**Background**

A plant that premixes raw material moves it between its halls in ribbed steel bins, across an open yard. Drivers are hard to find for the night shift. It wants a driverless forklift truck that fetches, carries and stacks the bins by itself. We expect to build 20 a year to order.

**Goals**

- Carry 4,000 kg, bin included, centred 600 mm in front of the fork face, and set it down at up to 2.7 m.
- Travel at 1.5 m/s empty and 1 m/s laden; lift at 0.23 m/s.
- Stop within ±20 mm of a taught place.
- Work four hours between charges, with 12 full lifts an hour.
- Let a person drive it by hand, and lower the load and tow the truck with a flat battery.

**Constraints**

- Bins measure 1.15 m along the forks, 1.19 m across and 1.67 m high. Their feet are 65 mm high and leave two fork pockets, 170 to 445 mm from the centre line.
- Forks and attachments are shared with other trucks: ISO 2328 class 3A.
- Gates allow 1.4 m of width and 2.6 m of height with the forks down. Length over the forks is at most 3.7 m, and the truck must turn round within a 4.5 m circle.
- Own mass with an empty bin: at most 6.2 t.
- Level paved yard, rain and dust. Magnetic markers lie flush in the yard road; the halls have none.
- ISO 3691-4 for driverless trucks.
- Cost to build: about €90,000.

The maker is a builder of special vehicles with cutting, machining, sheet-metal, welding and paint shops. Foundries, forges, moulders, gear cutters and the usual drive, hydraulic and electronic suppliers are within reach.

## Design

**Holding up four tonnes without legs**

Support legs beside the bin would balance the load cheaply. But 1,190 mm of bin, plus 20 mm of clearance and about 140 mm of wheel and plates a side, makes 1,510 mm, and the gate is 1,400. Legs under the bin would need wheels smaller than 65 mm. So the truck is counterbalanced.

The fork face stands 175 mm ahead of the load axle. The load's moment is 4,000 × (0.6 + 0.175) = 3,100 kg·m, and I want the truck to give 1.4 times that. Eleven steel slabs, 38.1 mm thick, weigh about 2.1 t: six low behind the mast, five around the drive unit. They give about 2,280 kg·m. The truck is estimated at 5.2 t without a bin, with its centre of gravity 0.85 m behind the axle: 4,440 kg·m, or 1.43 times the load. Without the slabs it would tip. A cast counterweight would need a pattern, which 20 trucks a year barely repay; plasma-cut S235 plate needs none.

**One wheel drives and steers**

Driving both load wheels would give the best grip, but needs two gearboxes. One driven wheel, steered through ±90° and 1,540 mm behind the load axle, needs one. At full lock the truck turns about the middle of its load axle. The price is grip: laden, that wheel carries only (4,440 − 3,100) / 1.54 = 870 kg. Rolling resistance, taken as 2% of 9.2 t, is 1.8 kN and asks for a friction of 0.21. On a dry, level yard that will do; on ramps it would not. In the wet it isn't shown: the tyre's grip must be measured, and a grooved tread fitted if it falls short.

- **Traction.** The motor gives 35 Nm × 40 × 0.9 = 1,260 Nm at the wheel, or 6.6 kN at its 191 mm radius. Motor, 40:1 gearbox and brake are bought.
- **Steering.** Turning 2.9 t on the spot over a 142 mm tread takes about 0.7 × 28.4 kN × 0.142 / 4 = 710 Nm. The servo gives 3.2 × 350 × 0.85 = 950 Nm through a 70:1 planetary gearbox, a hobbed, case-hardened pinion and a toothed slewing bearing, which also carries the wheel's load.

**Lifting to 2.7 m under a 2.6 m gate**

The carriage's upper rollers sit 380 mm above the forks, so a single mast would stand over 3.1 m high. Two nested stages fit: the outer posts are 2,005 mm high, and two leaf chains double a 1,470 mm piston stroke. The forks travel from 55 to 2,995 mm.

- **Rails.** Hot-rolled mast channel, 25MnV5, 177.8 mm deep with 25.4 mm walls, sawn to length; the inner pair has milled roller seats. The load puts about 39 kN·m into two rails of 325 cm³ each: 60 MPa.
- **Rollers.** The carriage's rollers are 330 mm apart. The load hangs 980 mm ahead of the chains, so each roller takes 39.2 × 980 / 330 / 2 = 58 kN, or 61 kN with the carriage's own weight. Crowned treads keep that off their edges.
- **Chains.** Load and carriage put 22 kN on each; they break at 169 kN.
- **Cylinders.** Two of 63.5 mm bore stand behind the inner mast and leave the middle open for a scanner. Doubled load and carriage plus the inner mast make about 91 kN, over 6,334 mm²: 14.4 MPa. The relief valve opens at 18 MPa, or 57 kN a cylinder. A 50.8 mm rod, taken as bare rod over the full 3,137 mm between its seats, would buckle at 69 kN. That is 1.5 times the working load; cylinder makers ask for about 3.5. Counted as 1,593 mm of barrel (857,000 mm⁴) under 1,544 mm of rod (327,000 mm⁴), the pair buckles at 96 kN, or 2.1 times. A thicker rod and bore would take more oil, so the strap that holds each barrel 778 mm above its seat makes up the rest. For 160 kN, or 3.5 times, it must resist the barrel with 400 N/mm. Sideways, one leg bends over 38 mm and its foot over 22 mm. In 3 mm sheet that gives under 200 N/mm; at 4.76 mm, as built, it gives 36,000,000 / (38³ / 3 + 38² × 22) = 720 N/mm, once half a millimetre of play is taken up. The cylinder then buckles at about 185 kN, 4 times the working load.

Welded faces are never quite parallel, so the cylinders stand and push on spherical washers. At 115 mm/s they need 44 L/min, which a 16 cm³ pump gives at about 2,730 rpm.

**Stopping when the driven wheel is light**

Laden, the drive wheel alone brakes too weakly: at a friction of 0.7 its 870 kg give 0.07 g. So each load wheel has a spring-applied brake with two circuits of 325 Nm. Together they give 1,300 Nm / 0.14 m = 9.3 kN, or 0.10 g. With the forks above 500 mm the truck keeps to 0.3 m/s and brakes with one circuit a wheel until it stands, so as not to pitch forward. That gives 0.05 g, and rolling resistance 0.02 g; with 4 t at full lift the drive wheel lifts at 0.074 g. So near the limit, the jolt of the brakes must be worked out before release, and weaker circuits chosen if it tips the truck.

Three safety scanners, three contact edges and sensors in the fork tips watch the way. A load can hide the front scanner's view; then, too, 0.3 m/s is the limit. The navigation scanner stands on a post, above the bin at travel height. Two magnetic bars under the floor read the yard's markers from 56 mm.

**Plate and tube for twenty trucks**

- Apart from the mast channel, frame, mast and carriage are welded S355: laser- or plasma-cut plate, sawn bar and tube. Outlines are flat and bends few. Machining is kept mainly to the fork bars and to seats for rollers, axles and bearings.
- Hood, doors and covers are DC01 sheet, cut, bent and powder coated.
- Hubs, pins, sheaves and most cylinder parts are turned from bar or tube. Glands and pistons are cast iron, which machines well.
- The manifold is milled aluminium. The two electrical panels are bent aluminium sheet; one of them spreads the inverters' heat.
- Forks, tyres, bearings, valves, battery and all electronics but one output board are bought.

**Leads that twist, and leads that climb**

The steered leads are clamped on the steering axis and again on the heat plate, with 570 mm free between: 90° of lock twists them by 158° a metre. The carriage's lead runs over a third pulley between the chains to a spring tensioner. The 12 mm hydraulic hoses bend at 130 mm. Power keeps mainly to the far side, signals to the near side.

**Building it and getting at it**

The welded frame is painted first. Load wheels are set with their brakes on the bench and pinned in; then ballast and panels go in. The chassis is craned on to stands and the drive unit raised from below. Cylinders, inner mast and carriage follow, then hydraulics, battery, hoses and cables, and last the covers.

The battery draws out through a side hatch. Behind the rear cover, a screwed lid opens the way to the wheel bolts. A hand valve lowers the load without current, release screws free the brakes for towing, and a tiller and a radio remote drive the truck by hand.

**Check against the brief**

- Load, 4,000 kg at 600 mm: to be tested. The balance comes to 1.43 on estimated masses, against the 1.4 I want; the axle loads must be weighed, and ballast added if they fall short. Load tyres and mast rollers have thin margins.
- Lift height: met; with the forks at 2,995 mm a bin's feet are at 2,930 mm.
- Speeds: met by calculation, 1.5 m/s empty (75 rpm on a 382 mm wheel), 1 m/s laden, 0.23 m/s lifting; grip on a wet yard is to be tested.
- ±20 mm: to be tested.
- Four hours: to be tested. Travel takes about 2.4 kW, 12 lifts an hour 0.6 kW and controls 0.4 kW; 80% of 20.5 kWh lasts about 4.8 h.
- Hand driving and lowering: provided; to be tested. Towing: provided but for a cradle that is still to be drawn; to be tested. The wheels' brakes can be released for towing, but without current the steering stays locked, so the drive wheel must be lifted for any bend. A steerable load skate for 6 t, with turntable and rigid drawbar, comes with the truck; a cradle on it takes the wheel and its 2.9 t, 120 mm above the ground. That sinks the fork tips by 120 × 1,375 / 1,540 = 107 mm, and lowered forks, 50 mm thick with their tops at 55 mm, would drag. So a 1 t lever hoist comes too: clear of the bin, and before the tail is jacked up, it pulls the carriage, about 490 kg, 200 mm up the mast. The model still lacks skate, cradle and hoist.
- Bins: met for the fit sideways, missed lengthways; to be tested. The forks pass 10 mm under the floor. Set 700 mm apart, they would pass the outer feet by 20 mm, which is the whole positioning tolerance, and a bin may itself stand 20 mm off. So their notches hold them 615 mm apart, which leaves 62 mm on either side, and still 22 mm when both errors add up. Lengthways the bin's end ribs clear the fillets of the fork heels by only 10 mm: a stop 20 mm too deep would set them 3 mm up on these, and with the bin 20 mm off as well the forks would push it 14 mm. Before release, either the load sensor must end the approach, or the stop must be taught 30 mm further out and ballast added, as the balance would fall to 1.38; that is to be tested too.
- ISO 2328 class 3A: met for the fit, 508 mm over the bars. Forks from other trucks lack the tip sensors. The safety controller tests these at every start and, unless both answer, allows hand driving only; this lock is still to be programmed and tried before release. Forks for driverless work are bought with the sensors.
- Width: met, 1,266 mm of 1,400 over isolator handle and axle bolts. Height: met, 2,328 mm of 2,600. Length: met, 3,295 mm of 3,700.
- Turning circle: met, 4.03 m of 4.5.
- Mass: met on estimate, 5.5 t of 6.2 with an empty bin.
- Rain and dust: seals, gaskets and a gutter are provided; to be tested.
- ISO 3691-4: to be assessed.
- Cost: not costed. Plate ballast, one drive, bought units and the absence of moulds and patterns serve it.

Weak spots that stay open:

- Each load tyre carries 4.2 t of its listed 4.5 t, so the load must stand within 80 mm of the centre line. A stop at full lift brings nearly 4.6 t on each, or 4.9 t on one with the load 80 mm off. That rating is high for the size and needs the tyre maker's word, for 4.9 t too; without it the tyres must be wider.
- Roller contact is estimated at 1,010 MPa, where the rail bears about 1,040. That margin is thin, holds for a centred load and must be tested. For a load 80 mm off centre the contact must still be worked out, and the rollers set further apart if it is too high.

design.py (build123d, millimetres) builds the pieces and their assembly, and ends with product, the parts list, where each made piece names the folder of its shop programs. Its other words: bodies: what moves as one, the first standing still; joins: how the copies of a body hold; joints: a tree, each at 0 in the pose drawn; stops: copies that meet at the end of a range; couples: gears, screws, belts and cables; rolls: how it runs on the floor; cables: drawn only; order: each copy with the way it comes from, and how far; show: about six seconds of the product at work; along: threaded on before the wire is fixed; carries: the load of its use; yearly: how many are made in a year; spec: the ratings, loads, sizes and flows of such a product; drives: what moves each axis; tools: tool points with their payload. Part 1 of 6:

FILE: design.py
"""Counterbalanced forklift AGV, 4 t. The origin is on the floor under the load axle; the forks point to -x."""
from functools import cache
from math import acos, cos, degrees, pi, radians, sin, sqrt, tan

from build123d import *


# ---------------------------------------------------------------- stock and standards
T3, T5, T6, T8, T10, T13, T19, T25, T32, T38 = 3.04, 4.76, 6.35, 7.94, 9.53, 12.7, 19.05, 25.4, 31.75, 38.1
WALL = 3.175  # of thin tubes
BEND_R = {T3: 4, T5: 7, T6: 10, T10: 25, T13: 40}
CLEAR = {3: 3.4, 4: 4.5, 5: 5.5, 6: 6.6, 8: 9, 10: 11, 12: 13.5, 16: 17.5, 20: 22}
G12, G14, PORT_DEPTH = 20.955, 13.157, 18  # ISO 228 pipe threads G1/2 and G1/4
UNF = 22.225  # 7/8-14 UNF
PITCH = {3: 0.5, 4: 0.7, 5: 0.8, 6: 1, 8: 1.25, 10: 1.5, 12: 1.75, 16: 2, 18: 1, 20: 2.5, 22: 1.5, G12: 1.814, G14: 1.337, UNF: 1.814}
UP, DOWN, FORE, AFT, NEAR, FAR = (0, 0, 1), (0, 0, -1), (-1, 0, 0), (1, 0, 0), (0, -1, 0), (0, 1, 0)
SIDES = (-1, 1)  # near, far
PRESS, DOWEL_HOLE = 0.06, 19.97  # interference of wheel bearings' cups and of wrapped bushes; seat of a 20 m6 dowel
TYRE_PRESS = 0.1  # a tyre's band is sold 0.4 under its hub's size; it is drawn all but stretched
SHIM, SEAL_LIP = 1, 0.3  # DIN 988 shims are chosen on assembly from 0.1 to 3; a lip is drawn so far into what it wipes
PIN_PLAY = 0.25  # in cheeks and ears, which are bored singly and welded in pairs on a mandrel
CUT = Mode.SUBTRACT

# ---------------------------------------------------------------- chassis
HALF, GROUND, SILL, SHOULDER, DECK = 600, 90, 232, 800, 1180
FRONT, SLOPE_X, SEAM, REAR, SLOPE = 350, 500, 1715, 1872, 30
CREST = SLOPE_X + (DECK - SHOULDER) / tan(radians(SLOPE))
INNER = HALF - T13
SKIRT_OUT, SKIRT_TOP, SKIRT_END, TAIL_TOP = INNER - T25, SILL + T25, 1640, 140
SKIRT_IN = SKIRT_OUT - T19
BAY_X, FLOOR_TOP, BULKHEAD_TOP = FRONT + T19, GROUND + T19, SHOULDER - T19
MID_X, DECK_END, GUARD_X, GUARD_Y = 1240, 1850, 1830, 372  # middle bulkhead, end of the drive deck and wheel guard
GUARD_WINDOW, GUARD_LAP = (450, 175, 500), 22  # width, foot and top of the way to wheel bolts, oil plugs and steering teeth
GUARD_HOLES = [(v * (GUARD_WINDOW[0] + GUARD_LAP) / 2, z) for v in SIDES for z in (185, 338, 490)]
SHOULDER_TIP, LEDGE_H, TAB_W = 190, 32, 60
DOOR_X, DOOR_Z, DOOR_W, DOOR_H = 1296, 910, 448, 260
HATCH_X, HATCH_Z, HATCH_W, HATCH_H = 1075, 534, 544, 358
PANEL_GAP, LAND, HATCH_LAND = 2, 15, 24
HINGE_X, HINGE_PITCH, HINGE_PIN, LEAF_T = DOOR_X - DOOR_W / 2, 178, 7, 5.5
LEAF_HOLES = [(17, -15), (17, 15)]
SEAL_GAP, SEAL_STRIP = 2, 6  # a door squeezes its 3 mm foam strip to this; the strip's width
LATCH_X, LATCH_SQUARE, LATCH_FLATS, LATCH_GRIP, CAM_T = 1483, 8, 20, T13 + SEAL_GAP, 6
HATCH_HOLES = [(u * (HATCH_W / 2 - 14), v * (HATCH_H / 2 - 16)) for u in SIDES for v in SIDES]
PAD_AT, PAD_W, PAD_H, PAD_T = (-9, -56), 310, 176, 12  # charging pad, from the middle of the hatch
PAD_LEAD = (PAD_AT[0], PAD_AT[1] + 60)
PAD_HOLES = [(PAD_AT[0] + u * 138, PAD_AT[1] + 70) for u in SIDES]
CLIPS = [(PAD_AT[0] + u * 163, PAD_AT[1] - PAD_H / 2) for u in SIDES]
CLIP_L, CLIP_W, CLIP_LIP, CLIP_HOLES = 76, T38, 20, [(-24, -9), (24, -9)]
FLAP_X, FLAP_Z, FLAP_W, FLAP_H = 575, 588, 90, 92  # FLAP_Z is its hinge line
FLAP_LIFT = T13 - T5  # it shuts on the socket's rim, so that a finger gets behind its edge
SOCKET_Z, SOCKET_PITCH = 535, 76
SERVICE_AT, SERVICE_W, SERVICE_H = (573, 404), 94, 140
TERMINAL_AT, TERMINAL_W, TERMINAL_H = (792, 848), 52, 94
ISOLATOR_AT, ISOLATOR_PITCH = (800, 772), 76
PENDANT_AT, PENDANT_HOLES = (889, 819), [(u * 25, v * 58) for u in SIDES for v in SIDES]
MARKER_AT, MARKER_PITCH = (424, 527), 76
LID_FROM, LID_TO, LID_HALF, LID_LAP = 200, 745, 283, 28  # up the slope
LID_HOLES = [(s, v * (LID_HALF - LID_LAP / 2)) for s in (LID_FROM + LID_LAP / 2, LID_TO - LID_LAP / 2) for v in SIDES]
FILTER_LID_AT, FILTER_LID_L, FILTER_LID_W = (208, 425), 290, 190  # over the oil filter and the filler
FILTER_LID_HOLES = [(FILTER_LID_AT[0] + u * (FILTER_LID_L - LID_LAP) / 2, FILTER_LID_AT[1] + v * (FILTER_LID_W - LID_LAP) / 2) for u in SIDES for v in SIDES]
GUTTER_X, GUTTER_TOP = (1695, SEAM + TAB_W), DECK - T5 - SEAL_GAP  # under the seam between hood and rear cover
SEAM_SEAL_X, SEAM_SEAL_W, LID_SEAL_W = (1705, 1730), 10, 25  # foam strips under hood and rear cover, and under the lids
EYE_X, EYE_Z, EYE_AT, EYE_D = (1650, 1845), (820, 940), (1800, 885), 40  # the crane's two rear points, under the rear cover
JACK_PAD_X, JACK_PAD_W = (1520, 1630), 80  # inside the skirts
LEDGE_Y, HOOD_UP, HOOD_ALONG = INNER - T19 / 2, (60, 660), (1300, 1670)
COVER_X, COVER_Z = 1752, (252, 704, 1156)
POCKET_X, POCKET_Y, POCKET_Z, STOP_Y = 1822, 490, (1015, 1140), 564
STOP_Z = sum(POCKET_Z) / 2
BUTTON_Y, FAN_Y, FAN_Z, FAN_PITCH = (-30, 30), 210, 930, 105  # on the rear face
EDGE_Z, EDGE_H, EDGE_W, EDGE_FROM, EDGE_TO, EDGE_CAP, CARRIER_T = 123, 44, 46, 385, 1905, 14, 6
EDGE_X, EDGE_SCREWS, REAR_EDGE_SCREWS, REAR_EDGE_HALF = (EDGE_FROM + EDGE_TO) / 2, (-640, -220, 220, 640), (-450, 0, 450), 545
SCANNER_AT, SCANNER_PITCH = (1790, 538), 72
FRONT_SCANNER_X, FRONT_SCANNER_Z = 308, 222  # hangs between the cylinders and looks ahead under mast, forks and load
MAGNET_BARS, MAGNET_PITCH, MAGNET_LEAD_Y, MAGNET_LEAD_Z = (440, 1190), 166, -200, 66
RISER_Y, RISER_Z, RISER_D, BUSH_D = 412, 690, 38, 22  # cable ways into the posts and through plates
FRONT_LEAD_Z, BRAKE_LEAD, MAST_LEAD_X = 270, (400, 436), 470
FLOOR_LEADS = [(MAGNET_BARS[0], MAGNET_LEAD_Y), *((BRAKE_LEAD[0], v * BRAKE_LEAD[1]) for v in SIDES)]

# ---------------------------------------------------------------- load wheels
WHEEL_D, WHEEL_W, HUB_D, WHEEL_GAP = 280, 120, 203.2, 4
AXLE_Z, AXLE_D, KEEPER_ARM = WHEEL_D / 2, 50, 48
WHEEL_Y = HALF - T19 - WHEEL_GAP - WHEEL_W / 2
CHEEK_IN = WHEEL_Y - WHEEL_W / 2 - WHEEL_GAP
AXLE_L = HALF - CHEEK_IN + T19
HOUSING_TOP, NOSE_X, NOSE_Z, NOSE_BEND, GUSSET_TOP = 305, -85, 284, 8, 420  # the nose clears the tyre by 10
# Inside the wheel, along its axle and outward from its middle
JOURNAL_D, CUP_D, CUP_W, TAPER_T, CUP_SEATS = 70, 110, 19, 25, (7, 13)  # two ISO 355 bearings 32014, back to back
SLEEVE_HALF, SLEEVE_D, SLEEVE_FLANGE_D, SLEEVE_FLANGE_T = WHEEL_W / 2 + WHEEL_GAP - 0.5, 84, 96, 4
SPACER_D, WHEEL_SEAL_Z, WHEEL_SEAL_W, GREASE_RING_T = 85, 37, 12, 0.3
AXLE_NUT_W, AXLE_THREAD_L, AXLE_PITCH = 14, 15.5, 2
WHEEL_BRAKE_D, HUB_FLOOR, ROTOR_PCD, ROTOR_DOWEL_HOLE, ROTOR_DOWEL_IN = 172, -14, 140, 9.97, 15
ROTOR_DRIVE_HOLE = 10.4  # the brake's disc carrier is ordered with these holes, and floats on the hub's four dowels
TORQUE_PIN, TORQUE_HOLE = 46, 18.5  # two screw heads in the inner cheek, so far above and beside the axle, hold the brake's stator
RELEASE_R, RELEASE_HOLE, BRAKE_OUTLET = 62, 14, 35  # a key reaches one release screw through the inner cheek and one under it; the lead leaves so far behind that

# ---------------------------------------------------------------- mast
RAIL_STOCK = "hot-rolled mast channel 25MnV5, yield 450 MPa or more"
MAST_X, RAIL_DEPTH, RAIL_W, RAIL_WALL, RAIL_GAP = 85, 177.8, 82.55, T25, 5.15
RAIL_X, RAIL_BACK = MAST_X + RAIL_DEPTH / 2, MAST_X + RAIL_DEPTH
POST_IN = CHEEK_IN - RAIL_W
POST_OUT = CHEEK_IN + T19 + T10
POST_TOP, POST_REAR, TAPER_Z = 2005, 300, (1000, 1280)
RAIL_TOP = POST_TOP - T10
SIGHT_AT, SIGHT_D = (195, 1023), 28
INNER_Y, INNER_Z = POST_IN - RAIL_GAP, (190, 2065)
INNER_IN, TIE_X = INNER_Y - RAIL_W, RAIL_BACK - RAIL_WALL
TIE_Z, TIE_H = (215, 760), 150
TOP_TIE_X, TOP_TIE_Z = 412, (1795, 1985)
CRANE_Y, CRANE_Z = 255, 1930  # the crane's two front points, in the top tie
STROKE, LOWERED, CAP_GAP = 1470, 245, 5  # the forks stand LOWERED above their lowest place, where they lie 10 under the bin's floor
MAST_RANGE = [-LOWERED / 2, STROKE - LOWERED / 2]
# With 4 t each roller presses 61 kN and tilts its flange by 0.15 degrees. The tread is crowned, and highest toward the flange's tip, so that it then bears
# in its middle and its edges run out: 1010 MPa at the peak, of the 1040 that the mast channel bears when rolled on
CROWN_R, CROWN_AT = 10000, 3
ROLLER_D, ROLLER_W, CORE_W, STUB_D, STUB_SHOULDER, ROLLER_SHIFT = 126.2, 56, 50, 60, 4, 0.38
STUB_SEAT_D, STUB_COLLAR_D, STUB_WELD = 80, 90, 8  # a stub stands in a milled seat; it is welded round its collar and, flush, in a groove at its back
THRUST_T, PAD_WEAR = RAIL_GAP + RAIL_W - RAIL_WALL - STUB_SHOULDER - CORE_W - 0.3, 1.5
MAST_ROLLER_Z, CARRIAGE_ROLLER_Z = (240, RAIL_TOP - CAP_GAP - ROLLER_D / 2 - MAST_RANGE[1]), (350, 680)
# The load presses the lower rollers to the rear and the upper ones to the front; their seats are shifted that way, so that mast and carriage stand plumb
MAST_STUBS, CARRIAGE_STUBS = ([(RAIL_X + u * ROLLER_SHIFT, z) for u, z in zip((1, -1), heights)] for heights in (MAST_ROLLER_Z, CARRIAGE_ROLLER_Z))
HEAD_TOP = 1992
HEAD_Z = HEAD_TOP - T38
SHEAVE_X, SHEAVE_Y, SHEAVE_Z, CHAIN_R, PULLEY_Y = 295, 222, 1845, 90, 0
TAKE_UP, OVERRUN = 70, 10  # travel of the chain adjusters; a carriage that is pushed up meets its stops so far above full lift
SHEAVE_W, EAR_GAP, PIN_D, SHEAVE_BORE, SHEAVE_BEARING_W = 52, 60, 40, 68, 38
SHEAVE_PRESS = 0.03  # seat 68 N7 for an NNF 5008, whose radial play can't be set
SHEAVE_YS = (-SHEAVE_Y, SHEAVE_Y, PULLEY_Y)
PIN_GRIP = EAR_GAP + 2 * T19
SHEAVE_FLOAT, PIN_SHIM = 1, 2  # the ears are plate as rolled, welded and painted: play between them, and a shim chosen to suit under the circlip
CLIP_GROOVE = PIN_GRIP + PIN_SHIM
SHELF_TOP, SHELF_END, FOOT_Z = 935, 440, 98
CAP_HOLES = [(98, POST_IN + 18), (135, CHEEK_IN - 13), (180, CHEEK_IN - 13)]
NAV_AT, NAV_TUBE, NAV_TOP, NAV_PITCH = (244.5, -435), 88.9, 2194, 100
NAV_Y, NAV_GROMMET = -440, 36
NAV_LEAD, LAMP_LEAD, CAP_LEAD_HOLE = (274, -420), (155, CHEEK_IN + T19 / 2), 14
LIFT_SWITCH_AT, LIFT_SWITCH_L = (RAIL_X, POST_IN + 21), T10 + 2  # 3 over the upper roller at full lift
TRAVEL_HEIGHT, SWITCH_GAP, HEIGHT_SWITCH_L = 500, 4, 13 + T10  # the height switch sees the inner rail until the forks pass this height
SPOT_AT = (215, 1975)
DRAW_WIRE_AT, TENSIONER_W = (392, -105), 70
MAST_LEADS = [(MAST_LEAD_X, y) for y in (DRAW_WIRE_AT[1], PULLEY_Y - TENSIONER_W / 4, PULLEY_Y + TENSIONER_W / 4)]

# ---------------------------------------------------------------- lift cylinders
RAM_X, RAM_Y, BARREL_D, BORE, ROD_D = 305, 115, 76.2, 63.5, 50.8
# Each cylinder stands on a DIN 6319 spherical washer and seat, and carries the mast head on another pair; no screw draws it tight at either end
BALL_R, BALL_BORE, BALL_D, BALL_H, CUP_BORE, CUP_MOUTH, CUP_H = 27, 21, 36, 6.3, 23.2, 31, 7.5
BALL_CENTRE = CUP_H - CUP_MOUTH / 2 * tan(radians(30)) + BALL_R / cos(radians(30))
SEAT_H = BALL_CENTRE - sqrt(BALL_R ** 2 - (BALL_BORE / 2) ** 2) + BALL_H
PILOT_PIN_D, END_FLOAT, HEAD_HOLE = 20, 1, 25  # the rod's end finds its place within 2.5 each way
ROD_SHIMS, KEEPER_FLANGE, KEEPER_BORE = 6, 5, 13  # shims are moved from over the head to under it, or back, to set the top of the stroke within 6 each way and both rods level
ROD_KEEPER_L = 2 * ROD_SHIMS + SEAT_H + T38 + END_FLOAT
FOOT_TOP = FOOT_Z + T38
BASE_Z, BASE_H, SPIGOT_H, BASE_PIN_L = FOOT_TOP + SEAT_H, 54, 6, SEAT_H + T38 + END_FLOAT
PORT_H, PORT_FLAT, PORT_FLAT_H = 24, 33.5, 36  # ISO 1179-1 port: its flat, so far from the axis, takes the 34 mm sealing face
GALLERY_D, OIL_WAY_D, OIL_WAY_L = 14, 12, 42
START_POCKET = 40, 2  # lets the oil under a piston that sits on its stop
VENT_Z, VENT_D = 14, 3  # the room round the rod breathes through gland and collar, above the barrel and clear of the seal's way in
LEAD_IN, LEAD_IN_L = 0.45, 3  # ground on the barrel's mouth and on the rod's end
PISTON_H, SEAL_Z, SEAL_W, SEAL_D = 55, 26, 9, 53.5
ROD_SOCKET, STUD_HOLE, STUD_IN, STUD_L = 6, 30, 22, 50  # the socket centres the rod, an M20 stud holds it
GUIDE_Z, GUIDE_W, GUIDE_T = 5, 9.7, 1.55  # groove for a stock guide strip, in the oil; at full lift it is 93 from the middle of the rod's bush
GLAND_PILOT, PILOT_D = 8, 64  # centres the rod's guide in a seat that is ground true to the honed bore
BARREL_L = SPIGOT_H + PISTON_H + STROKE + GLAND_PILOT
BARREL_MOUTH = [(BORE / 2, BARREL_L - GLAND_PILOT - LEAD_IN_L), (PILOT_D / 2, BARREL_L - GLAND_PILOT), (PILOT_D / 2, BARREL_L - 1), (BORE / 2 + LEAD_IN, BARREL_L)]
BARREL_TOP = BASE_Z + BASE_H + BARREL_L
PISTON_Z = BASE_Z + BASE_H + SPIGOT_H + LOWERED / 2
ROD_Z = PISTON_Z + PISTON_H - ROD_SOCKET
ROD_TOP = HEAD_Z - SEAT_H - ROD_SHIMS
ROD_L, ROD_HOLE, ROD_TOP_HOLE = ROD_TOP - ROD_Z, 37, 30
COLLAR_D, COLLAR_SOCKET, COLLAR_LAND, COLLAR_CONE = 88.9, 25, 2, 20  # the cone, in degrees, leads the piston's seal into the bore
GLAND_THREAD, GLAND_PITCH, THREAD_Z, GLAND_L, GLAND_HEAD = 72, 2, 19, 49, 18
THREAD_CORE = GLAND_THREAD - 1.082 * GLAND_PITCH
WIPER_D, WIPER_H = 59, 7
ROD_BUSH_SEAT, ROD_BUSH_WALL, ROD_BUSH_L, ROD_BUSH_TOP = 55.57, 2.35, 31.75, 56  # wrapped PTFE-lined bush, 2 x 1 1/4 inch, in its standard seat of 2 3/16 inch H7
ROD_BUSH_D = ROD_BUSH_SEAT + PRESS  # it is sold oversize, and its bore closes by as much as it is pressed in
STRAP_T = T5  # stiff enough to keep barrel and rod from buckling
STRAP_PITCH, STRAP_HALF, STRAP_FLOAT = 120, 76, 3  # slots and a shim let the strap hold the barrel where foot and head have put it, within 3 each way
SHELF_EDGE = RAM_X + BARREL_D / 2 + T3

# ---------------------------------------------------------------- carriage: ISO 2328 class 3A
FORK_FACE, FORK_TOP, FORK_T, FORK_W, FORK_L, FORK_Y = -175, 300, 50, 150, 1200, 307.5  # in the middle of the bin's pockets
BAR_X, BAR_H, BAR_HALF, CLASS_H = FORK_FACE + FORK_T, 127, 425, 508
BAR_BACK, BAR_LOW = BAR_X + T38, FORK_TOP - FORK_T + 76
BAR_TOP = BAR_LOW + CLASS_H
LIP_W, LIP_H, LIP_ANGLE = 21.5, 16, 20
NOTCH_Y, NOTCH_W, NOTCH_H = (-FORK_Y, -250, -150, 150, 250, FORK_Y), 17, 13
HOOK_H, HOOK_W, LOCK_X = 36, 100, BAR_X + 11
FORK_STOP_HOLES = [(BAR_X + T38 / 2, -z) for z in (35, 65)]  # in the bars' ends, from the top edge
TIP_T, TIP_SENSOR_L, FORK_LEAD_Z = 22, 40, FORK_TOP - FORK_T / 2  # each fork is drilled for a sensor in its tip
TIP_SENSOR_AT = (FORK_FACE - FORK_L + 5, 0, FORK_TOP - TIP_T / 2)  # the floor of its counterbore
HEIGHT_SWITCH_AT = (RAIL_BACK + SWITCH_GAP, -(INNER_Y + INNER_IN) / 2, INNER_Z[0] + (TRAVEL_HEIGHT - FORK_TOP) / 2)  # its sensing face
END_X, TIE_BAR_AT, TIE_BAR_D, TIE_BAR_HOLE, END_CAP_T = 52, (12, 765), 50.8, 51.1, 6
END_TOP, END_R, END_SCREW_AT = BAR_TOP + 2, 15, (10, 726)
ROLLER_PLATE_Y, BEAM_Z = INNER_IN - RAIL_GAP, 330
ROLLER_PLATE_HOLES = [(-30, 420), (130, 600)]  # hold the plate while its seats are milled
TUBE, BACKREST_Y, BACKREST_TOP, BACKREST_RAILS = 50.8, 215, 1900, (1150, 1510, 1874.6)
HOOD_X, HOOD_Z, HOOD_W, HOOD_H = (-155, 70), 1968, 101.6, 76.2
CAMERA_HOLES, CAMERA_GLAND_X = (-135, -105), -5
BIN_X, BIN_HALF, BIN_FOOT, BIN_TOP, BIN_RIBS, RIB_SPREAD, RIB_H = (-1330, -220), 570, 65, 1905, (840, 1357), 240, 18  # its middle is 600 from the fork face, its ribs clear of the forks' heels

# ---------------------------------------------------------------- drive and steering unit
WHEELBASE, DRIVE_D, DRIVE_W, DRIVE_HUB_D = 1540, 382, 142, 266.7
DRIVE_Z = DRIVE_D / 2
HELICAL, BEVEL, COUNTER_Y = 6.25, 6.4, 120
WEB_Z, WHEEL_PILOT, WHEEL_PCD = (-15, 10), 80, 130
TABLE_Z, TABLE_D, TABLE_PILOT, MOTOR_PCD, OUTER_PCD, INNER_PCD = 450, 430, 100, 230, 395, 305
RING_Z, RING_H, RING_BORE, INNER_RING_D, RING_SEAT, SEAT_PLAY = TABLE_Z + T19, 50, 270, 348, 3, 0.1
TABLE_FOOT = TABLE_Z - 2  # the turntable's three seats are milled from thicker plate; what stands between the upper two centres the gear
TABLE_TOP, GEAR_BORE, TABLE_HOLES_PCD, MOTOR_FLANGE_D, GEARBOX_D = TABLE_FOOT + T25, INNER_RING_D + 2, 305, 254, 260
PLATE_Z = 525
DRIVE_DECK_Z = PLATE_Z + T32
PLATE_TOP, SLAB_Z = DRIVE_DECK_Z, DRIVE_DECK_Z + T38
MODULE, RING_TEETH, PINION_TEETH, PLANETARY, BACKLASH = 5, 90, 18, 70, 0.3
GEAR_R, GEAR_ANGLE = MODULE * (RING_TEETH + PINION_TEETH) / 2, 72
PINION_Z, PINION_W, PINION_BORE, KEY_W, KEY_TO, KEY_R = 479, 42, 32, 10, 19.3, 0.5  # DIN 6885 key 10 x 8
GEAR_W, GEAR_L, GEAR_HUB, ENCODER_BORE, SET_SCREW_Z = 15, 30, 30, 10, 23  # encoder gear
LUG_R, LUG_TIP, LUG_W, LIMIT_ANGLE, STOP_ANGLE = 247, 262, 40, 97, 106  # the lug trips a switch at 92 degrees of steering and meets a dowel at 99
WINDOW_X = -50  # front of the openings over switches and steering gear
REDUCER_PILOT, REDUCER_PITCH, REDUCER_H, SERVO_PILOT, SERVO_PITCH, ENCODER_PITCH = 90, 115, 134, 60, 82, 52
MOTOR_H, BRAKE_H, BRAKE_PCD, TACHO_PITCH, RELEASE_PCD = 320, 55, 140, 84, 104
CLAMP_AXIS, CLAMP_PITCH, CLAMP_W, CLAMP_SEAT, BUNDLE_D = 36, 66, 30, 65, 32  # DIN 3015 clamps for the steered leads
CLAMP_Z, FIXED_CLAMP_AT, BRACKET_HOLES = 990, (1170, 1095), [(u * 14, 69) for u in SIDES]
DRIVE_BOLTS = [(x, v * y) for x, y in ((165, 120), (-160, 130), (-120, 310)) for v in SIDES]

# ---------------------------------------------------------------- ballast, hydraulics, battery
FLOOR_SLABS, REAR_SLABS, SLAB_X, SLAB_HALF, REAR_SLAB_HALF = 6, 5, (505, 1235), 535, 578
BAY_Z = FLOOR_TOP + FLOOR_SLABS * T38
BAY_TOP, PANEL_Z = BAY_Z + T13, SLAB_Z + REAR_SLABS * T38
FLOOR_BOLTS = [(x, v * y) for x, y in ((550, 150), (1030, 400)) for v in SIDES]
REAR_BOLTS, PANEL_SCREWS = ([(x, v * y) for v in SIDES for x in xs] for xs, y in (((1310, 1790), 250), ((1330, 1660), 530)))
BATTERY_X, BATTERY_W, BATTERY_HALF, BATTERY_H, BATTERY_FOOT = 1033, 400, 480, 310, 502
BATTERY_Z, BATTERY_RAILS, BATTERY_PLUG_Z = BAY_TOP + T25, (BATTERY_X - 130, BATTERY_X + 130), (215, 275)
PUMP_X, PUMP_Y, MOUNT_H, PUMP_RISE = 650, 20, 25, 125
PUMP_Z = BAY_TOP + MOUNT_H + PUMP_RISE
PUMP_PORT_X, PUMP_PORT_Y, PUMP_PORT_DROP = 56, 70, 32
PUMP_OUTLET = (-PUMP_PORT_X, PUMP_PORT_Y, -PUMP_PORT_DROP)
PUMP_FEET = [(u * 125, y) for u in SIDES for y in (-290, -30)]
SAE_PILOT, SAE_PITCH = 82.55, 106.4  # SAE J744 flange A
TANK_AT, TANK_L, TANK_W, TANK_H = (660, 355), 279.4, 304.8, 360
TANK_TOP = BAY_TOP + T6 + TANK_H + T10
TANK_FEET = [(u * 110, v * 167) for u in SIDES for v in SIDES]
FILTER_AT, SUCTION_AT, BREATHER_AT, TANK_FLANGE = (-30, 50), (70, -60), (85, 100), 100
FILTER_INLET = (0, -44, 28)
DRAIN_AT = (-75, TANK_W / 2, 28)
# Three SAE size 10 two-way cartridge cavities: thread, O-ring seat, throat with the side port, and the bore of the nose's seal
CAVITY_THREAD_L, CAVITY_SEAT, CAVITY_THROAT, CAVITY_NOSE, CAVITY_LEAD_IN, SIDE_PORT = 16, (24, 2.5), (20.5, 24), (15.875, 33.3), 1, 18
CAVITY_CONE_L = CAVITY_LEAD_IN / tan(radians(30))
MANIFOLD_Z, MANIFOLD_D, MANIFOLD_H, MANIFOLD_HALF = 380, 88.9, 101.6, 80
GALLERY_A, GALLERY_P, GALLERY_T = MANIFOLD_H - SIDE_PORT, MANIFOLD_H / 2, SIDE_PORT
VALVE_X, VALVE_Y, GALLERY_X, CROSS_D, MANIFOLD_BOLTS = 24, 38, 62, 11, (-10, 62)
ELBOW_H, ELBOW_LEG, PIPE_UNION_L = 24, 32, 22
REGULATOR_L = BAY_X + GALLERY_X - ELBOW_H - RAM_X - PORT_FLAT  # brings its elbow under the manifold's port
HOSE_R, HOSE_END = 130, 55  # EN 857 2SC, size 12: least bend radius, and the straight that a swaged end takes
HAND_VALVE_AT, HAND_VALVE_HOLES = (SERVICE_AT[0], -485), [(28, v * 12) for v in SIDES]  # behind the near service cover
HAND_VALVE_PORTS = [(-29, 0, 80), (-29, 0, 48)]  # from the cylinders, to the tank

# ---------------------------------------------------------------- electrical panels
PANEL_Y, PANEL_X, PANEL_TOP, PANEL_FOOT = 385, (1130, 1700), 1145, 565
HIGH, LOW, BACK_ROW, DUCT_Z = 1075, 850, 862, 950
SLOT_H, SLOT_R, SHORT, LONG = 40, 10, 120, 170
SLOTS = [(-1, 1215, SHORT), (-1, 1460, SHORT), (-1, 1610, SHORT), (1, 1215, SHORT), (1, 1385, SHORT), (1, 1595, LONG)]  # side, middle, length
EAR, PLUG = 8, 12
UNITS = {  # name: side, x, row, width, height, depth, plugs
    "Navigation computer": (-1, 1250, HIGH, 180, 120, 60, 5),
    "Vehicle controller": (-1, 1455, HIGH, 150, 120, 50, 6),
    "Wireless client": (-1, 1587, HIGH, 56, 120, 40, 2),
    "Radio receiver": (-1, 1664, HIGH, 40, 120, 60, 3),
    "Stop relay": (-1, 1158, LOW, 22.5, 90, 100, 2),
    "Delay relay": (-1, 1210, LOW, 22.5, 90, 100, 2),
    "Terminal strip": (-1, 1301, LOW, 100, 90, 45, 4),
    "Safety controller": (-1, 1607, LOW, 135, 90, 100, 6),
    "Pump inverter": (1, 1275, HIGH, 240, 130, 85, 6),
    "Traction inverter": (1, 1555, HIGH, 240, 130, 85, 6),
    "Main fuse": (1, 1200, LOW, 90, 50, 85, 2),
    "Main contactor": (1, 1360, LOW - 8, 130, 80, 90, 4),
    "Steering fuse": (1, 1472, LOW, 32, 60, 40, 2),
    "Steering drive": (1, 1600, LOW, 160, 90, 45, 4),
}
BACK_UNITS = {"Buffer": (1190, 80, 90, 70, 2), "Converter": (1305, 80, 90, 70, 2)}  # on the back of the control panel: x, width, height, depth, plugs
# Terminals from the front. The 48 V links lie in two planes, so far from the heat plate, and the signal leads behind both
POLES, POLE_HEIGHTS = {"Main fuse": "++", "Main contactor": "++-s", "Pump inverter": "...+s-", "Traction inverter": "+-...s"}, {"+": 70, "-": 35, "s": 12}
BOARD_X, BOARD_W, BOARD_H, BOARD_T, BOARD_CORNER, STANDOFF = 1445, 150, 80, 1.6, 3, 16
TERMINALS = {"supply": -52, "horn": -33, "lamps": -18, "safe": 0, "valve": 16, "brake": 32, "wheels": 55}
BOARD_HOLES = [(u * (BOARD_W / 2 - 5), v * (BOARD_H / 2 - 5)) for u in SIDES for v in SIDES]
PEG_HOLES = [(TERMINALS[name], BOARD_H / 2 - inset) for name, inset in (("safe", 6.6), ("valve", 4.6))]  # two headers snap in

# ---------------------------------------------------------------- deck
TILLER_X, TILLER_HOLES = WHEELBASE, [(u * 56, v * 56) for u in SIDES for v in SIDES]
TILLER_BASE, SWIVEL_TOP, ARM_L, ARM_X, ARM_Y, ARM_PIN, HEAD_LEAN = 8, 105, 175, 50.8, 76.2, 22, 12
HEAD_AT = SWIVEL_TOP + ARM_L
HEAD_SCREWS, DOME_SCREWS, DOME_SEAT = (HEAD_AT - 50, HEAD_AT - 88), [(u * 16, 52) for u in SIDES], 53
FOLD_Z, FOLD_PIN, FOLD_ANGLE = 70, 16, 60  # the arm folds to the rear, into a slot of the dome
TABLET_AT, TABLET_L, TABLET_W, TABLET_T, TABLET_PITCH = (1632, -300), 150, 280, 30, 75  # VESA 75
REMOTE_AT, ANTENNA_AT = (1595, 295), (1665, 110)


# ================================================================ modelling helpers
def wide(half, centre=0):
    return centre - half, centre + half


def span(start, length):
    return start, start + length


def polar(r, angle):
    return r * cos(radians(angle)), r * sin(radians(angle))


def circle_of(pcd, count, start=0):
    return [polar(pcd / 2, start + k * 360 / count) for k in range(count)]


def square_of(pitch):
    return [(u * pitch / 2, v * pitch / 2) for u in SIDES for v in SIDES]


def row_of(pitch):
    return [(u * pitch / 2, 0) for u in SIDES]


def level(points, z, at=(0, 0)):
    return [(x + at[0], y + at[1], z) for x, y in points]


def mirrored(*points):
    """An outline from its half at +y."""
    return [*points, *((x, -y, *r) for x, y, *r in reversed(points))]


def outline(*points):
    """A closed sketch through (x, y) or (x, y, corner radius)."""
    with BuildSketch() as sketch:
        Polygon(*(p[:2] for p in points), align=None)
        for x, y, *radius in points:
            if radius:
                fillet(sketch.vertices().sort_by_distance((x, y, 0))[0], radius[0])
    return sketch.sketch


def panel(x, y, r):
    return outline((x[0], y[0], r), (x[1], y[0], r), (x[1], y[1], r), (x[0], y[1], r))


def folded(points, t):
    """The section of a bent sheet: one face runs through the points, the other lies t to their left."""
    path = [Vector(p) for p in points]
    ways = [(b - a).normalized() for a, b in zip(path, path[1:])]
    lefts = [Vector(-w.Y, w.X) for w in ways]
    one, other = [], []
    for k, p in enumerate(path):
        before, after = max(k - 1, 0), min(k, len(ways) - 1)
        q = p + (lefts[before] + lefts[after]) * (t / (1 + lefts[before].dot(lefts[after])))
        turns_left = ways[before].cross(ways[after]).Z > 0
        radii = [(BEND_R[t] + t * turns_left,), (BEND_R[t] + t * (not turns_left),)] if before != after else [(), ()]
        one.append((p.X, p.Y, *radii[0]))
        other.append((q.X, q.Y, *radii[1]))
    return outline(*one, *reversed(other))


def box_section(w, h, wall):
    with BuildSketch() as sketch:
        RectangleRounded(w, h, 2 * wall)
        RectangleRounded(w - 2 * wall, h - 2 * wall, wall, mode=CUT)
    return sketch.sketch


def flatted(d, flats):
    with BuildSketch() as sketch:
        Circle(d / 2)
        Rectangle(flats, d, mode=Mode.INTERSECT)
    return sketch.sketch


def hexagon(flats):
    with BuildSketch() as sketch:
        RegularPolygon(flats / 2, 6, major_radius=False)
    return sketch.sketch


def gear_section(teeth):
    """Involute teeth of 20 degrees, the first on +x."""
    pitch_r = MODULE * teeth / 2
    base_r, root_r, tip_r = pitch_r * cos(radians(20)), pitch_r - 1.25 * MODULE, pitch_r + MODULE
    start_r = max(base_r, root_r)

    def half_angle(r):
        pressure = acos(base_r / r)
        return degrees((pi * MODULE - BACKLASH) / 4 / pitch_r + tan(radians(20)) - radians(20) - tan(pressure) + pressure)

    radii, step = (start_r, (2 * start_r + 3 * tip_r) / 5, tip_r), 360 / teeth
    edges = []
    for k in range(teeth):
        for side in SIDES:
            flank = [polar(r, k * step + side * half_angle(r)) for r in radii]
            edges.append(Edge.make_three_point_arc(*flank))
            if root_r < start_r:
                edges.append(Edge.make_line(polar(root_r, k * step + side * half_angle(start_r)), flank[0]))
        edges.append(Edge.make_three_point_arc(*(polar(tip_r, k * step + n * half_angle(tip_r)) for n in (-1, 0, 1))))
        edges.append(Edge.make_three_point_arc(*(polar(root_r, k * step + a) for a in (half_angle(start_r), step / 2, step - half_angle(start_r)))))
    section = Face(Wire.combine(edges)[0])
    return section.fillet_2d(0.48 * MODULE, [v for v in section.vertices() if Vector(v).length < root_r + 0.01]) if root_r < start_r else section


def block(x, y, z, mode=Mode.ADD):
    with Locations((sum(x) / 2, sum(y) / 2, sum(z) / 2)):
        Box(abs(x[1] - x[0]), abs(y[1] - y[0]), abs(z[1] - z[0]), mode=mode)


def rod(start, way, d, length, mode=Mode.ADD):
    with Locations(Plane(start, z_dir=way)):
        Cylinder(d / 2, length, align=(Align.CENTER, Align.CENTER, Align.MIN), mode=mode)


def disc(d, z, mode=Mode.ADD, at=(0, 0)):
    rod((*at, min(z)), UP, d, abs(z[1] - z[0]), mode)


def holes(points, way, d, depth):
    with Locations(*(Plane(p, z_dir=way) for p in points)):
        Cylinder(d / 2, depth, align=(Align.CENTER, Align.CENTER, Align.MIN), mode=CUT)


def oil_way(mouth, way, d, depth):
    """A drilled passage with the drill's point."""
    holes([mouth], way, d, depth)
    with Locations(Plane(mouth, z_dir=way).offset(depth)):
        Cone(d / 2, 0, d / 2 / tan(radians(70)), align=(Align.CENTER, Align.CENTER, Align.MIN), mode=CUT)


def countersunk(points, way, size, depth, sunk=0):
    """Clearance holes for ISO 10642 screws, their heads sunk so far under the face."""
    holes(points, way, CLEAR[size], depth)
    with Locations(*(Plane(p, z_dir=way) for p in points)):
        Cone(1.12 * size + sunk, size / 2, 0.62 * size + sunk, align=(Align.CENTER, Align.CENTER, Align.MIN), mode=CUT)


def flat(sketch, z, t, mode=Mode.ADD):
    """A sketch in (x, y), from z upward."""
    extrude(Plane.XY.offset(z) * sketch, amount=t, dir=UP, mode=mode)


def upright(sketch, t, mode=Mode.ADD, y=0):
    """A sketch in (x, z), t thick about y."""
    extrude(Plane.XZ.offset(t / 2 - y) * sketch, amount=t, dir=FAR, mode=mode)


def across(sketch, x, t, mode=Mode.ADD):
    """A sketch in (y, z), from x to the rear."""
    extrude(Plane.YZ.offset(x) * sketch, amount=t, dir=AFT, mode=mode)


def turned(*points, mode=Mode.ADD):
    """A half section in (radius, z), about z."""
    revolve(Plane.XZ * outline(*points), Axis.Z, mode=mode)


def through_wall(points, d, t=T13):
    holes([(x, -t / 2, z) for x, z in points], FAR, d, t)


def at(point, way=UP):
    return Plane(point, z_dir=way).location


def facing(side, x, z, y=HALF):
    """A place on the near or far side: x runs to the rear, z points outward."""
    return Plane((x, side * y, z), x_dir=AFT, z_dir=(0, side, 0)).location


def pair(y, x=0, z=0):
    return [Pos(x, side * y, z) for side in SIDES]


SLOPE_PLANE = Plane((SLOPE_X, 0, SHOULDER), x_dir=(cos(radians(SLOPE)), 0, sin(radians(SLOPE))), z_dir=(-sin(radians(SLOPE)), 0, cos(radians(SLOPE))))
SLOPE_OUT, SLOPE_IN = tuple(SLOPE_PLANE.z_dir), tuple(-SLOPE_PLANE.z_dir)


def on_slope(s, y, out=0):
    return tuple(SLOPE_PLANE.from_local_coords((s, y, out)))


def point_on(place, *local):
    return tuple((place * Pos(*local)).position)


# Cased units. name: place, width, height, depth, plugs. On the panels the plugs face the duct between the rows.
PANEL_UNITS = {side: [name for name, unit in UNITS.items() if unit[0] == side] for side in SIDES}
CASED = {
    **{name: (facing(side, x, row, PANEL_Y) * Rot(0, 0, 180 * ((row == HIGH) == (side > 0))), *size) for name, (side, x, row, *size) in UNITS.items()},
    **{name: (Plane((x, T6 - PANEL_Y, BACK_ROW), x_dir=AFT, z_dir=FAR).location, *size) for name, (x, *size) in BACK_UNITS.items()},
    "Horn": (Plane((BAY_X, -280, 600), x_dir=FAR, z_dir=AFT).location, 90, 90, 40, 1),
    "Inertial unit": (Plane((MID_X, 0, 735), x_dir=FAR, z_dir=FORE).location, 60, 50, 24, 1),
    "Draw-wire encoder": (Plane((*DRAW_WIRE_AT, SHELF_TOP), x_dir=FAR, z_dir=UP).location, 80, 80, 100, 1),
    "Lead tensioner": (Plane((DRAW_WIRE_AT[0], PULLEY_Y, SHELF_TOP), x_dir=FAR, z_dir=UP).location, TENSIONER_W, 70, 160, 2),
    "Load sensor": (Plane((BAR_BACK, 0, BAR_LOW + CLASS_H / 2), x_dir=NEAR, z_dir=FORE).location, 80, 60, 34, 1),
    "Junction box": (Plane((185, PULLEY_Y, BEAM_Z + T19), x_dir=NEAR, z_dir=UP).location, 80, 70, 40, 4),
}


def ears(name, lift=0):
    """Where the two screws of a cased unit go in."""
    place, width, *_ = CASED[name]
    return [point_on(place, u, 0, lift) for u, _ in row_of(width + 2 * EAR)]


# ================================================================ chassis weldment
@cache
def make_floor():
    with BuildPart() as floor:
        block((BAY_X, MID_X), wide(SKIRT_IN), (GROUND, FLOOR_TOP))
        holes(level(FLOOR_BOLTS, FLOOR_TOP), DOWN, 20, T19)
        holes([(x, v * MAGNET_PITCH / 2, FLOOR_TOP) for x in MAGNET_BARS for v in SIDES], DOWN, 5, T19)
        holes(level(FLOOR_LEADS, FLOOR_TOP), DOWN, BUSH_D, T19)
    return floor.part


def bulkhead_outline(low_half, step, top):
    return outline((-low_half, GROUND), (low_half, GROUND), (low_half, step), (INNER, step), (INNER, top), (-INNER, top), (-INNER, step), (-low_half, step))


@cache
def make_front_bulkhead():
    with BuildPart() as bulkhead:
        across(bulkhead_outline(HALF, SILL, BULKHEAD_TOP), FRONT, T19)
        holes([(FRONT, v * RAM_Y, BASE_Z + PORT_H) for v in SIDES], AFT, 44, T19)
        holes([(FRONT, v * RISER_Y, RISER_Z) for v in SIDES], AFT, RISER_D, T19)
        holes([(FRONT, 0, FRONT_LEAD_Z), (FRONT, *HEIGHT_SWITCH_AT[1:])], AFT, BUSH_D, T19)
        holes([(FRONT, y, MANIFOLD_Z + GALLERY_P) for y in MANIFOLD_BOLTS], AFT, 8, T19)
        holes(ears("Horn"), FORE, 5, T19)
    return bulkhead.part


@cache
def make_middle_bulkhead():
    with BuildPart() as bulkhead:
        across(bulkhead_outline(SKIRT_IN, SKIRT_TOP, DOOR_Z - DOOR_H / 2 - 5), MID_X, T19)
        holes(ears("Inertial unit"), AFT, 5, T19)
    return bulkhead.part

@cache
def make_skirt():
    with BuildPart() as skirt:
        upright(outline((BAY_X, GROUND), (REAR, GROUND), (REAR, TAIL_TOP), (SKIRT_END, TAIL_TOP, 10), (SKIRT_END, SKIRT_TOP), (BAY_X, SKIRT_TOP)), T19)
        through_wall([(EDGE_X + u, EDGE_Z) for u in EDGE_SCREWS], 6, T19)
    return skirt.part


@cache
def make_sill():
    with BuildPart() as sill:
        block((BAY_X, SEAM), wide(T25 / 2), (SILL, SKIRT_TOP))
    return sill.part


@cache
def make_tail_bar():
    with BuildPart() as bar:
        block((REAR - T19, REAR), wide(SKIRT_IN), (GROUND, TAIL_TOP))
        holes([(REAR, y, EDGE_Z) for y in REAR_EDGE_SCREWS], FORE, 6, T19)
    return bar.part


@cache
def make_tail_shelf():
    """Covers the corners beside the drive unit, which passes through its bay."""
    with BuildPart() as shelf:
        flat(outline(*mirrored((REAR - 4, SKIRT_OUT - 4), (SKIRT_END + 12, SKIRT_OUT - 4), (SKIRT_END + 12, 365), (1815, 365, 60))), TAIL_TOP, T6)
    return shelf.part


@cache
def make_wheel_guard():  # keeps hands from the wheel and the steering gears, and spray from the side bays
    with BuildPart() as guard:
        flat(folded(mirrored((MID_X + T19, -GUARD_Y), (GUARD_X, -GUARD_Y)), T6), TAIL_TOP + T6, DRIVE_DECK_Z - TAIL_TOP - T6)
        across(panel(wide(GUARD_WINDOW[0] / 2), GUARD_WINDOW[1:], 20), GUARD_X - T6, T6, CUT)
        holes([(GUARD_X, y, z) for y, z in GUARD_HOLES], FORE, 6, T6)
    return guard.part


@cache
def make_guard_cover():
    with BuildPart() as cover:
        width, foot, top = GUARD_WINDOW
        across(panel(wide(width / 2 + GUARD_LAP), (foot - GUARD_LAP, top + GUARD_LAP), 10), GUARD_X, T3)
        holes([(GUARD_X, y, z) for y, z in GUARD_HOLES], AFT, CLEAR[6], T3)
    return cover.part


@cache
def make_drive_deck():
    with BuildPart() as deck:
        flat(outline(*mirrored((MID_X + T19, INNER), (SEAM, INNER), (SEAM + 20, INNER - 20), (DECK_END, INNER - 20, 20))), DRIVE_DECK_Z, T38)
        disc(345, (DRIVE_DECK_Z, SLAB_Z), CUT, (WHEELBASE, 0))
        for v in SIDES:
            flat(panel((WHEELBASE + WINDOW_X, WHEELBASE + 155), wide(92, v * 243), 15), DRIVE_DECK_Z, T38, CUT)
        holes(level(DRIVE_BOLTS, SLAB_Z, (WHEELBASE, 0)), DOWN, CLEAR[16], T38)
        holes(level(REAR_BOLTS, SLAB_Z), DOWN, 20, T38)
    return deck.part


def cover_opening(centre, w, h):
    x, z = centre
    upright(panel(wide(w / 2 - 10, x), wide(h / 2 - 26, z), 6), T13, CUT)
    through_wall([(x, z + v * (h / 2 - 12)) for v in SIDES], 5)


def wall_plate():
    """What both walls share: outline, door, hatch, service opening, hinge holes and marker lamp."""
    upright(outline((FRONT, SILL), (SEAM, SILL), (SEAM, DECK), (CREST, DECK), (SLOPE_X, SHOULDER), (FRONT, SHOULDER)), T13)
    upright(panel(wide(DOOR_W / 2, DOOR_X), wide(DOOR_H / 2, DOOR_Z), 6), T13, CUT)
    upright(panel(wide(HATCH_W / 2, HATCH_X), wide(HATCH_H / 2, HATCH_Z), 6), T13, CUT)
    through_wall([(HINGE_X - u, DOOR_Z + n * HINGE_PITCH / 2 + v) for u, v in LEAF_HOLES for n in SIDES], 5)
    through_wall([(MARKER_AT[0] + u, MARKER_AT[1]) for u, _ in row_of(MARKER_PITCH)], 4)
    through_wall([MARKER_AT], 14)
    cover_opening(SERVICE_AT, SERVICE_W, SERVICE_H)


@cache
def make_near_wall():
    with BuildPart() as wall:
        wall_plate()
        through_wall([(FLAP_X, SOCKET_Z)], 52)
        through_wall([(FLAP_X + u, SOCKET_Z) for u, _ in row_of(SOCKET_PITCH)], 5)
        through_wall([(FLAP_X + v, FLAP_Z + u) for u, v in LEAF_HOLES], 5)
        cover_opening(TERMINAL_AT, TERMINAL_W, TERMINAL_H)
        through_wall([ISOLATOR_AT], 25)
        through_wall([(ISOLATOR_AT[0] + u, ISOLATOR_AT[1]) for u, _ in row_of(ISOLATOR_PITCH)], 5)
        upright(panel(wide(17, PENDANT_AT[0]), wide(45, PENDANT_AT[1]), 6), T13, CUT)
        through_wall([(PENDANT_AT[0] + u, PENDANT_AT[1] + v) for u, v in PENDANT_HOLES], 4)
    return wall.part


@cache
def make_far_wall():  # its service opening faces the tank's drain plug
    with BuildPart() as wall:
        wall_plate()
    return wall.part


@cache
def make_door_frame():
    with BuildPart() as frame:
        flat(panel(wide(DOOR_W / 2 - 0.2), wide(DOOR_H / 2 - 0.2), 6), -LATCH_GRIP, T8)
        flat(panel(wide(DOOR_W / 2 - LAND), wide(DOOR_H / 2 - LAND), 6), -LATCH_GRIP, T8, CUT)
    return frame.part


@cache
def make_hatch_frame():
    with BuildPart() as frame:
        flat(panel(wide(HATCH_W / 2 - 0.2), wide(HATCH_H / 2 - 0.2), 6), -T13, T8)
        flat(panel(wide(HATCH_W / 2 - HATCH_LAND), wide(HATCH_H / 2 - LAND), 6), -T13, T8, CUT)
        holes(level(HATCH_HOLES, -T5), DOWN, 5, T8)
    return frame.part


@cache
def make_shoulder():
    """Closes the body behind the mast; its two points brace the posts."""
    with BuildPart() as shoulder:
        flat(outline(*mirrored((FRONT, POST_OUT), (SHOULDER_TIP, POST_OUT), (SHOULDER_TIP, POST_OUT + 8), (FRONT, HALF), (FRONT, INNER), (SLOPE_X, INNER))), BULKHEAD_TOP, T19)
        holes(level(MAST_LEADS, SHOULDER), DOWN, BUSH_D, T19)
    return shoulder.part


@cache
def make_ledge():
    def knee(depth):
        return CREST + depth * tan(radians(SLOPE / 2)), DECK - depth

    with BuildPart() as ledge:
        low = T5 + LEDGE_H
        upright(outline(on_slope(10, 0, -T5)[::2], (*knee(T5), BEND_R[T5]), (SEAM, DECK - T5), (SEAM, DECK - low), knee(low), on_slope(10, 0, -low)[::2]), T19)
        holes([on_slope(s, 0, -T5) for s in HOOD_UP], SLOPE_IN, 5, 16)
        holes([(x, 0, DECK - T5) for x in HOOD_ALONG], DOWN, 5, 16)
    return ledge.part


@cache
def make_deck_beam():  # carries the tiller
    with BuildPart() as beam:
        z = DECK - T5 - T10
        flat(outline(*mirrored((TILLER_X - 130, INNER - T19), (TILLER_X - 10, INNER - T19), (TILLER_X - 10, 180), (TILLER_X + 80, 90))), z, T10)
        holes(level(TILLER_HOLES, z, (TILLER_X, 0)), UP, 6, T10)
        disc(30, span(z, T10), CUT, (TILLER_X, 0))
    return beam.part


@cache
def make_cover_tab():
    with BuildPart() as tab:
        block(span(SEAM, TAB_W), wide(T10 / 2), (SILL, GUTTER_TOP))
        through_wall([(COVER_X, z) for z in COVER_Z], 10, T10)
    return tab.part


@cache
def make_gutter():  # between its two seals the seam's water runs off to both sides, over the tabs
    with BuildPart() as gutter:
        flat(outline(*mirrored((GUTTER_X[0], INNER - T19), (SEAM, INNER - T19), (SEAM, INNER), (GUTTER_X[1], INNER))), GUTTER_TOP - T6, T6)
    return gutter.part


@cache
def make_lifting_lug():  # takes a 2 t shackle and carries 0.9 t; each hole in the top tie carries 1.8 t
    with BuildPart() as lug:
        upright(outline((EYE_X[0], EYE_Z[0]), (EYE_X[1], EYE_Z[0], 30), (EYE_X[1], EYE_Z[1], 40), (EYE_X[0], EYE_Z[1])), T19)
        through_wall([EYE_AT], EYE_D, T19)
    return lug.part


@cache
def make_jack_pad():  # lifts the drive wheel clear; the front is jacked under the mast's foot
    with BuildPart() as pad:
        block(JACK_PAD_X, wide(JACK_PAD_W / 2), span(GROUND, T19))
    return pad.part


@cache
def make_switch_bracket():
    with BuildPart() as bracket:
        x, y, z = HEIGHT_SWITCH_AT
        back, knee = x + HEIGHT_SWITCH_L, T19 - CHEEK_IN
        across(outline((knee, z - 25), (y + 25, z - 25, 10), (y + 25, z + 25, 10), (knee, z + 25)), back - T10, T10)
        holes([(back, y, z)], FORE, 18, T10)
    return bracket.part


@cache
def make_scanner_plate():
    with BuildPart() as plate:
        x, half = SCANNER_AT[0], HALF - T3 - T10 - SCANNER_AT[1]
        flat(outline(*mirrored((SEAM, half), (x + 50, half, 10))), SILL, T10)
        holes(level(row_of(SCANNER_PITCH), SILL, (x, 0)), UP, 5, T10)
        disc(16, span(SILL, T10), CUT, (x, 0))
    return plate.part


@cache
def make_scanner_bracket():
    with BuildPart() as bracket:
        flat(outline(*mirrored((FRONT, 50), (FRONT_SCANNER_X - 34, 50, 10))), FRONT_SCANNER_Z, T10)
        holes([(FRONT_SCANNER_X, u, FRONT_SCANNER_Z) for u, _ in row_of(SCANNER_PITCH)], UP, 5, T10)
        disc(16, span(FRONT_SCANNER_Z, T10), CUT, (FRONT_SCANNER_X, 0))
    return bracket.part


# ================================================================ wheel housings and outer mast
@cache
def make_outer_cheek():
    with BuildPart() as cheek:
        upright(outline((NOSE_X, GROUND, 45), (FRONT, GROUND), (FRONT, HOUSING_TOP), (NOSE_BEND, HOUSING_TOP, BEND_R[T10] + T10), (NOSE_X, NOSE_Z)), T19)
        through_wall([(0, AXLE_Z)], AXLE_D + PIN_PLAY, T19)
        through_wall([(0, AXLE_Z + KEEPER_ARM)], 10, T19)
    return cheek.part


@cache
def make_inner_cheek():
    """Its top is the gusset in front of the post."""
    with BuildPart() as cheek:
        upright(outline((NOSE_X, GROUND, 45), (MAST_X, GROUND), (MAST_X, GUSSET_TOP), (MAST_X - 8, GUSSET_TOP), (NOSE_X, NOSE_Z)), T19)
        through_wall([(0, AXLE_Z)], AXLE_D + PIN_PLAY, T19)
        through_wall([(u * TORQUE_PIN, AXLE_Z + TORQUE_PIN) for u in SIDES], TORQUE_HOLE, T19)
        through_wall([(0, AXLE_Z + RELEASE_R)], RELEASE_HOLE, T19)
    return cheek.part


@cache
def make_housing_top():
    with BuildPart() as top:
        upright(folded([(FRONT, HOUSING_TOP), (NOSE_BEND, HOUSING_TOP), (NOSE_X, NOSE_Z)], T10), WHEEL_W + 2 * WHEEL_GAP)
    return top.part


@cache
def make_gusset():
    with BuildPart() as gusset:
        across(outline((0, HOUSING_TOP), (95, HOUSING_TOP), (95, HOUSING_TOP + 8), (8, GUSSET_TOP), (0, GUSSET_TOP)), -T19 / 2, T19)
    return gusset.part


def channel(z):
    """Mast channel; its back lies on y = 0 and it opens to +y."""
    block(wide(RAIL_DEPTH / 2), (0, RAIL_W), z)
    block(wide(RAIL_DEPTH / 2 - RAIL_WALL), (RAIL_WALL, RAIL_W), z, CUT)


def rail_holes(side):
    return [(-side * (x - RAIL_X), CHEEK_IN - y, RAIL_TOP) for x, y in CAP_HOLES]


@cache
def make_near_rail():
    with BuildPart() as rail:
        channel((GROUND, RAIL_TOP))
        holes(rail_holes(-1), DOWN, 8, 20)
    return rail.part


@cache
def make_far_rail():
    with BuildPart() as rail:
        channel((GROUND, RAIL_TOP))
        holes(rail_holes(1), DOWN, 8, 20)
    return rail.part


@cache
def make_knee():  # ties the rail to the bulkhead
    with BuildPart() as knee:
        block((RAIL_BACK, FRONT), wide(T19 / 2), (GROUND, BULKHEAD_TOP - 30))
    return knee.part


POST_CONTOUR = [(FRONT, TAPER_Z[0]), (POST_REAR, TAPER_Z[1]), (POST_REAR, RAIL_TOP)]
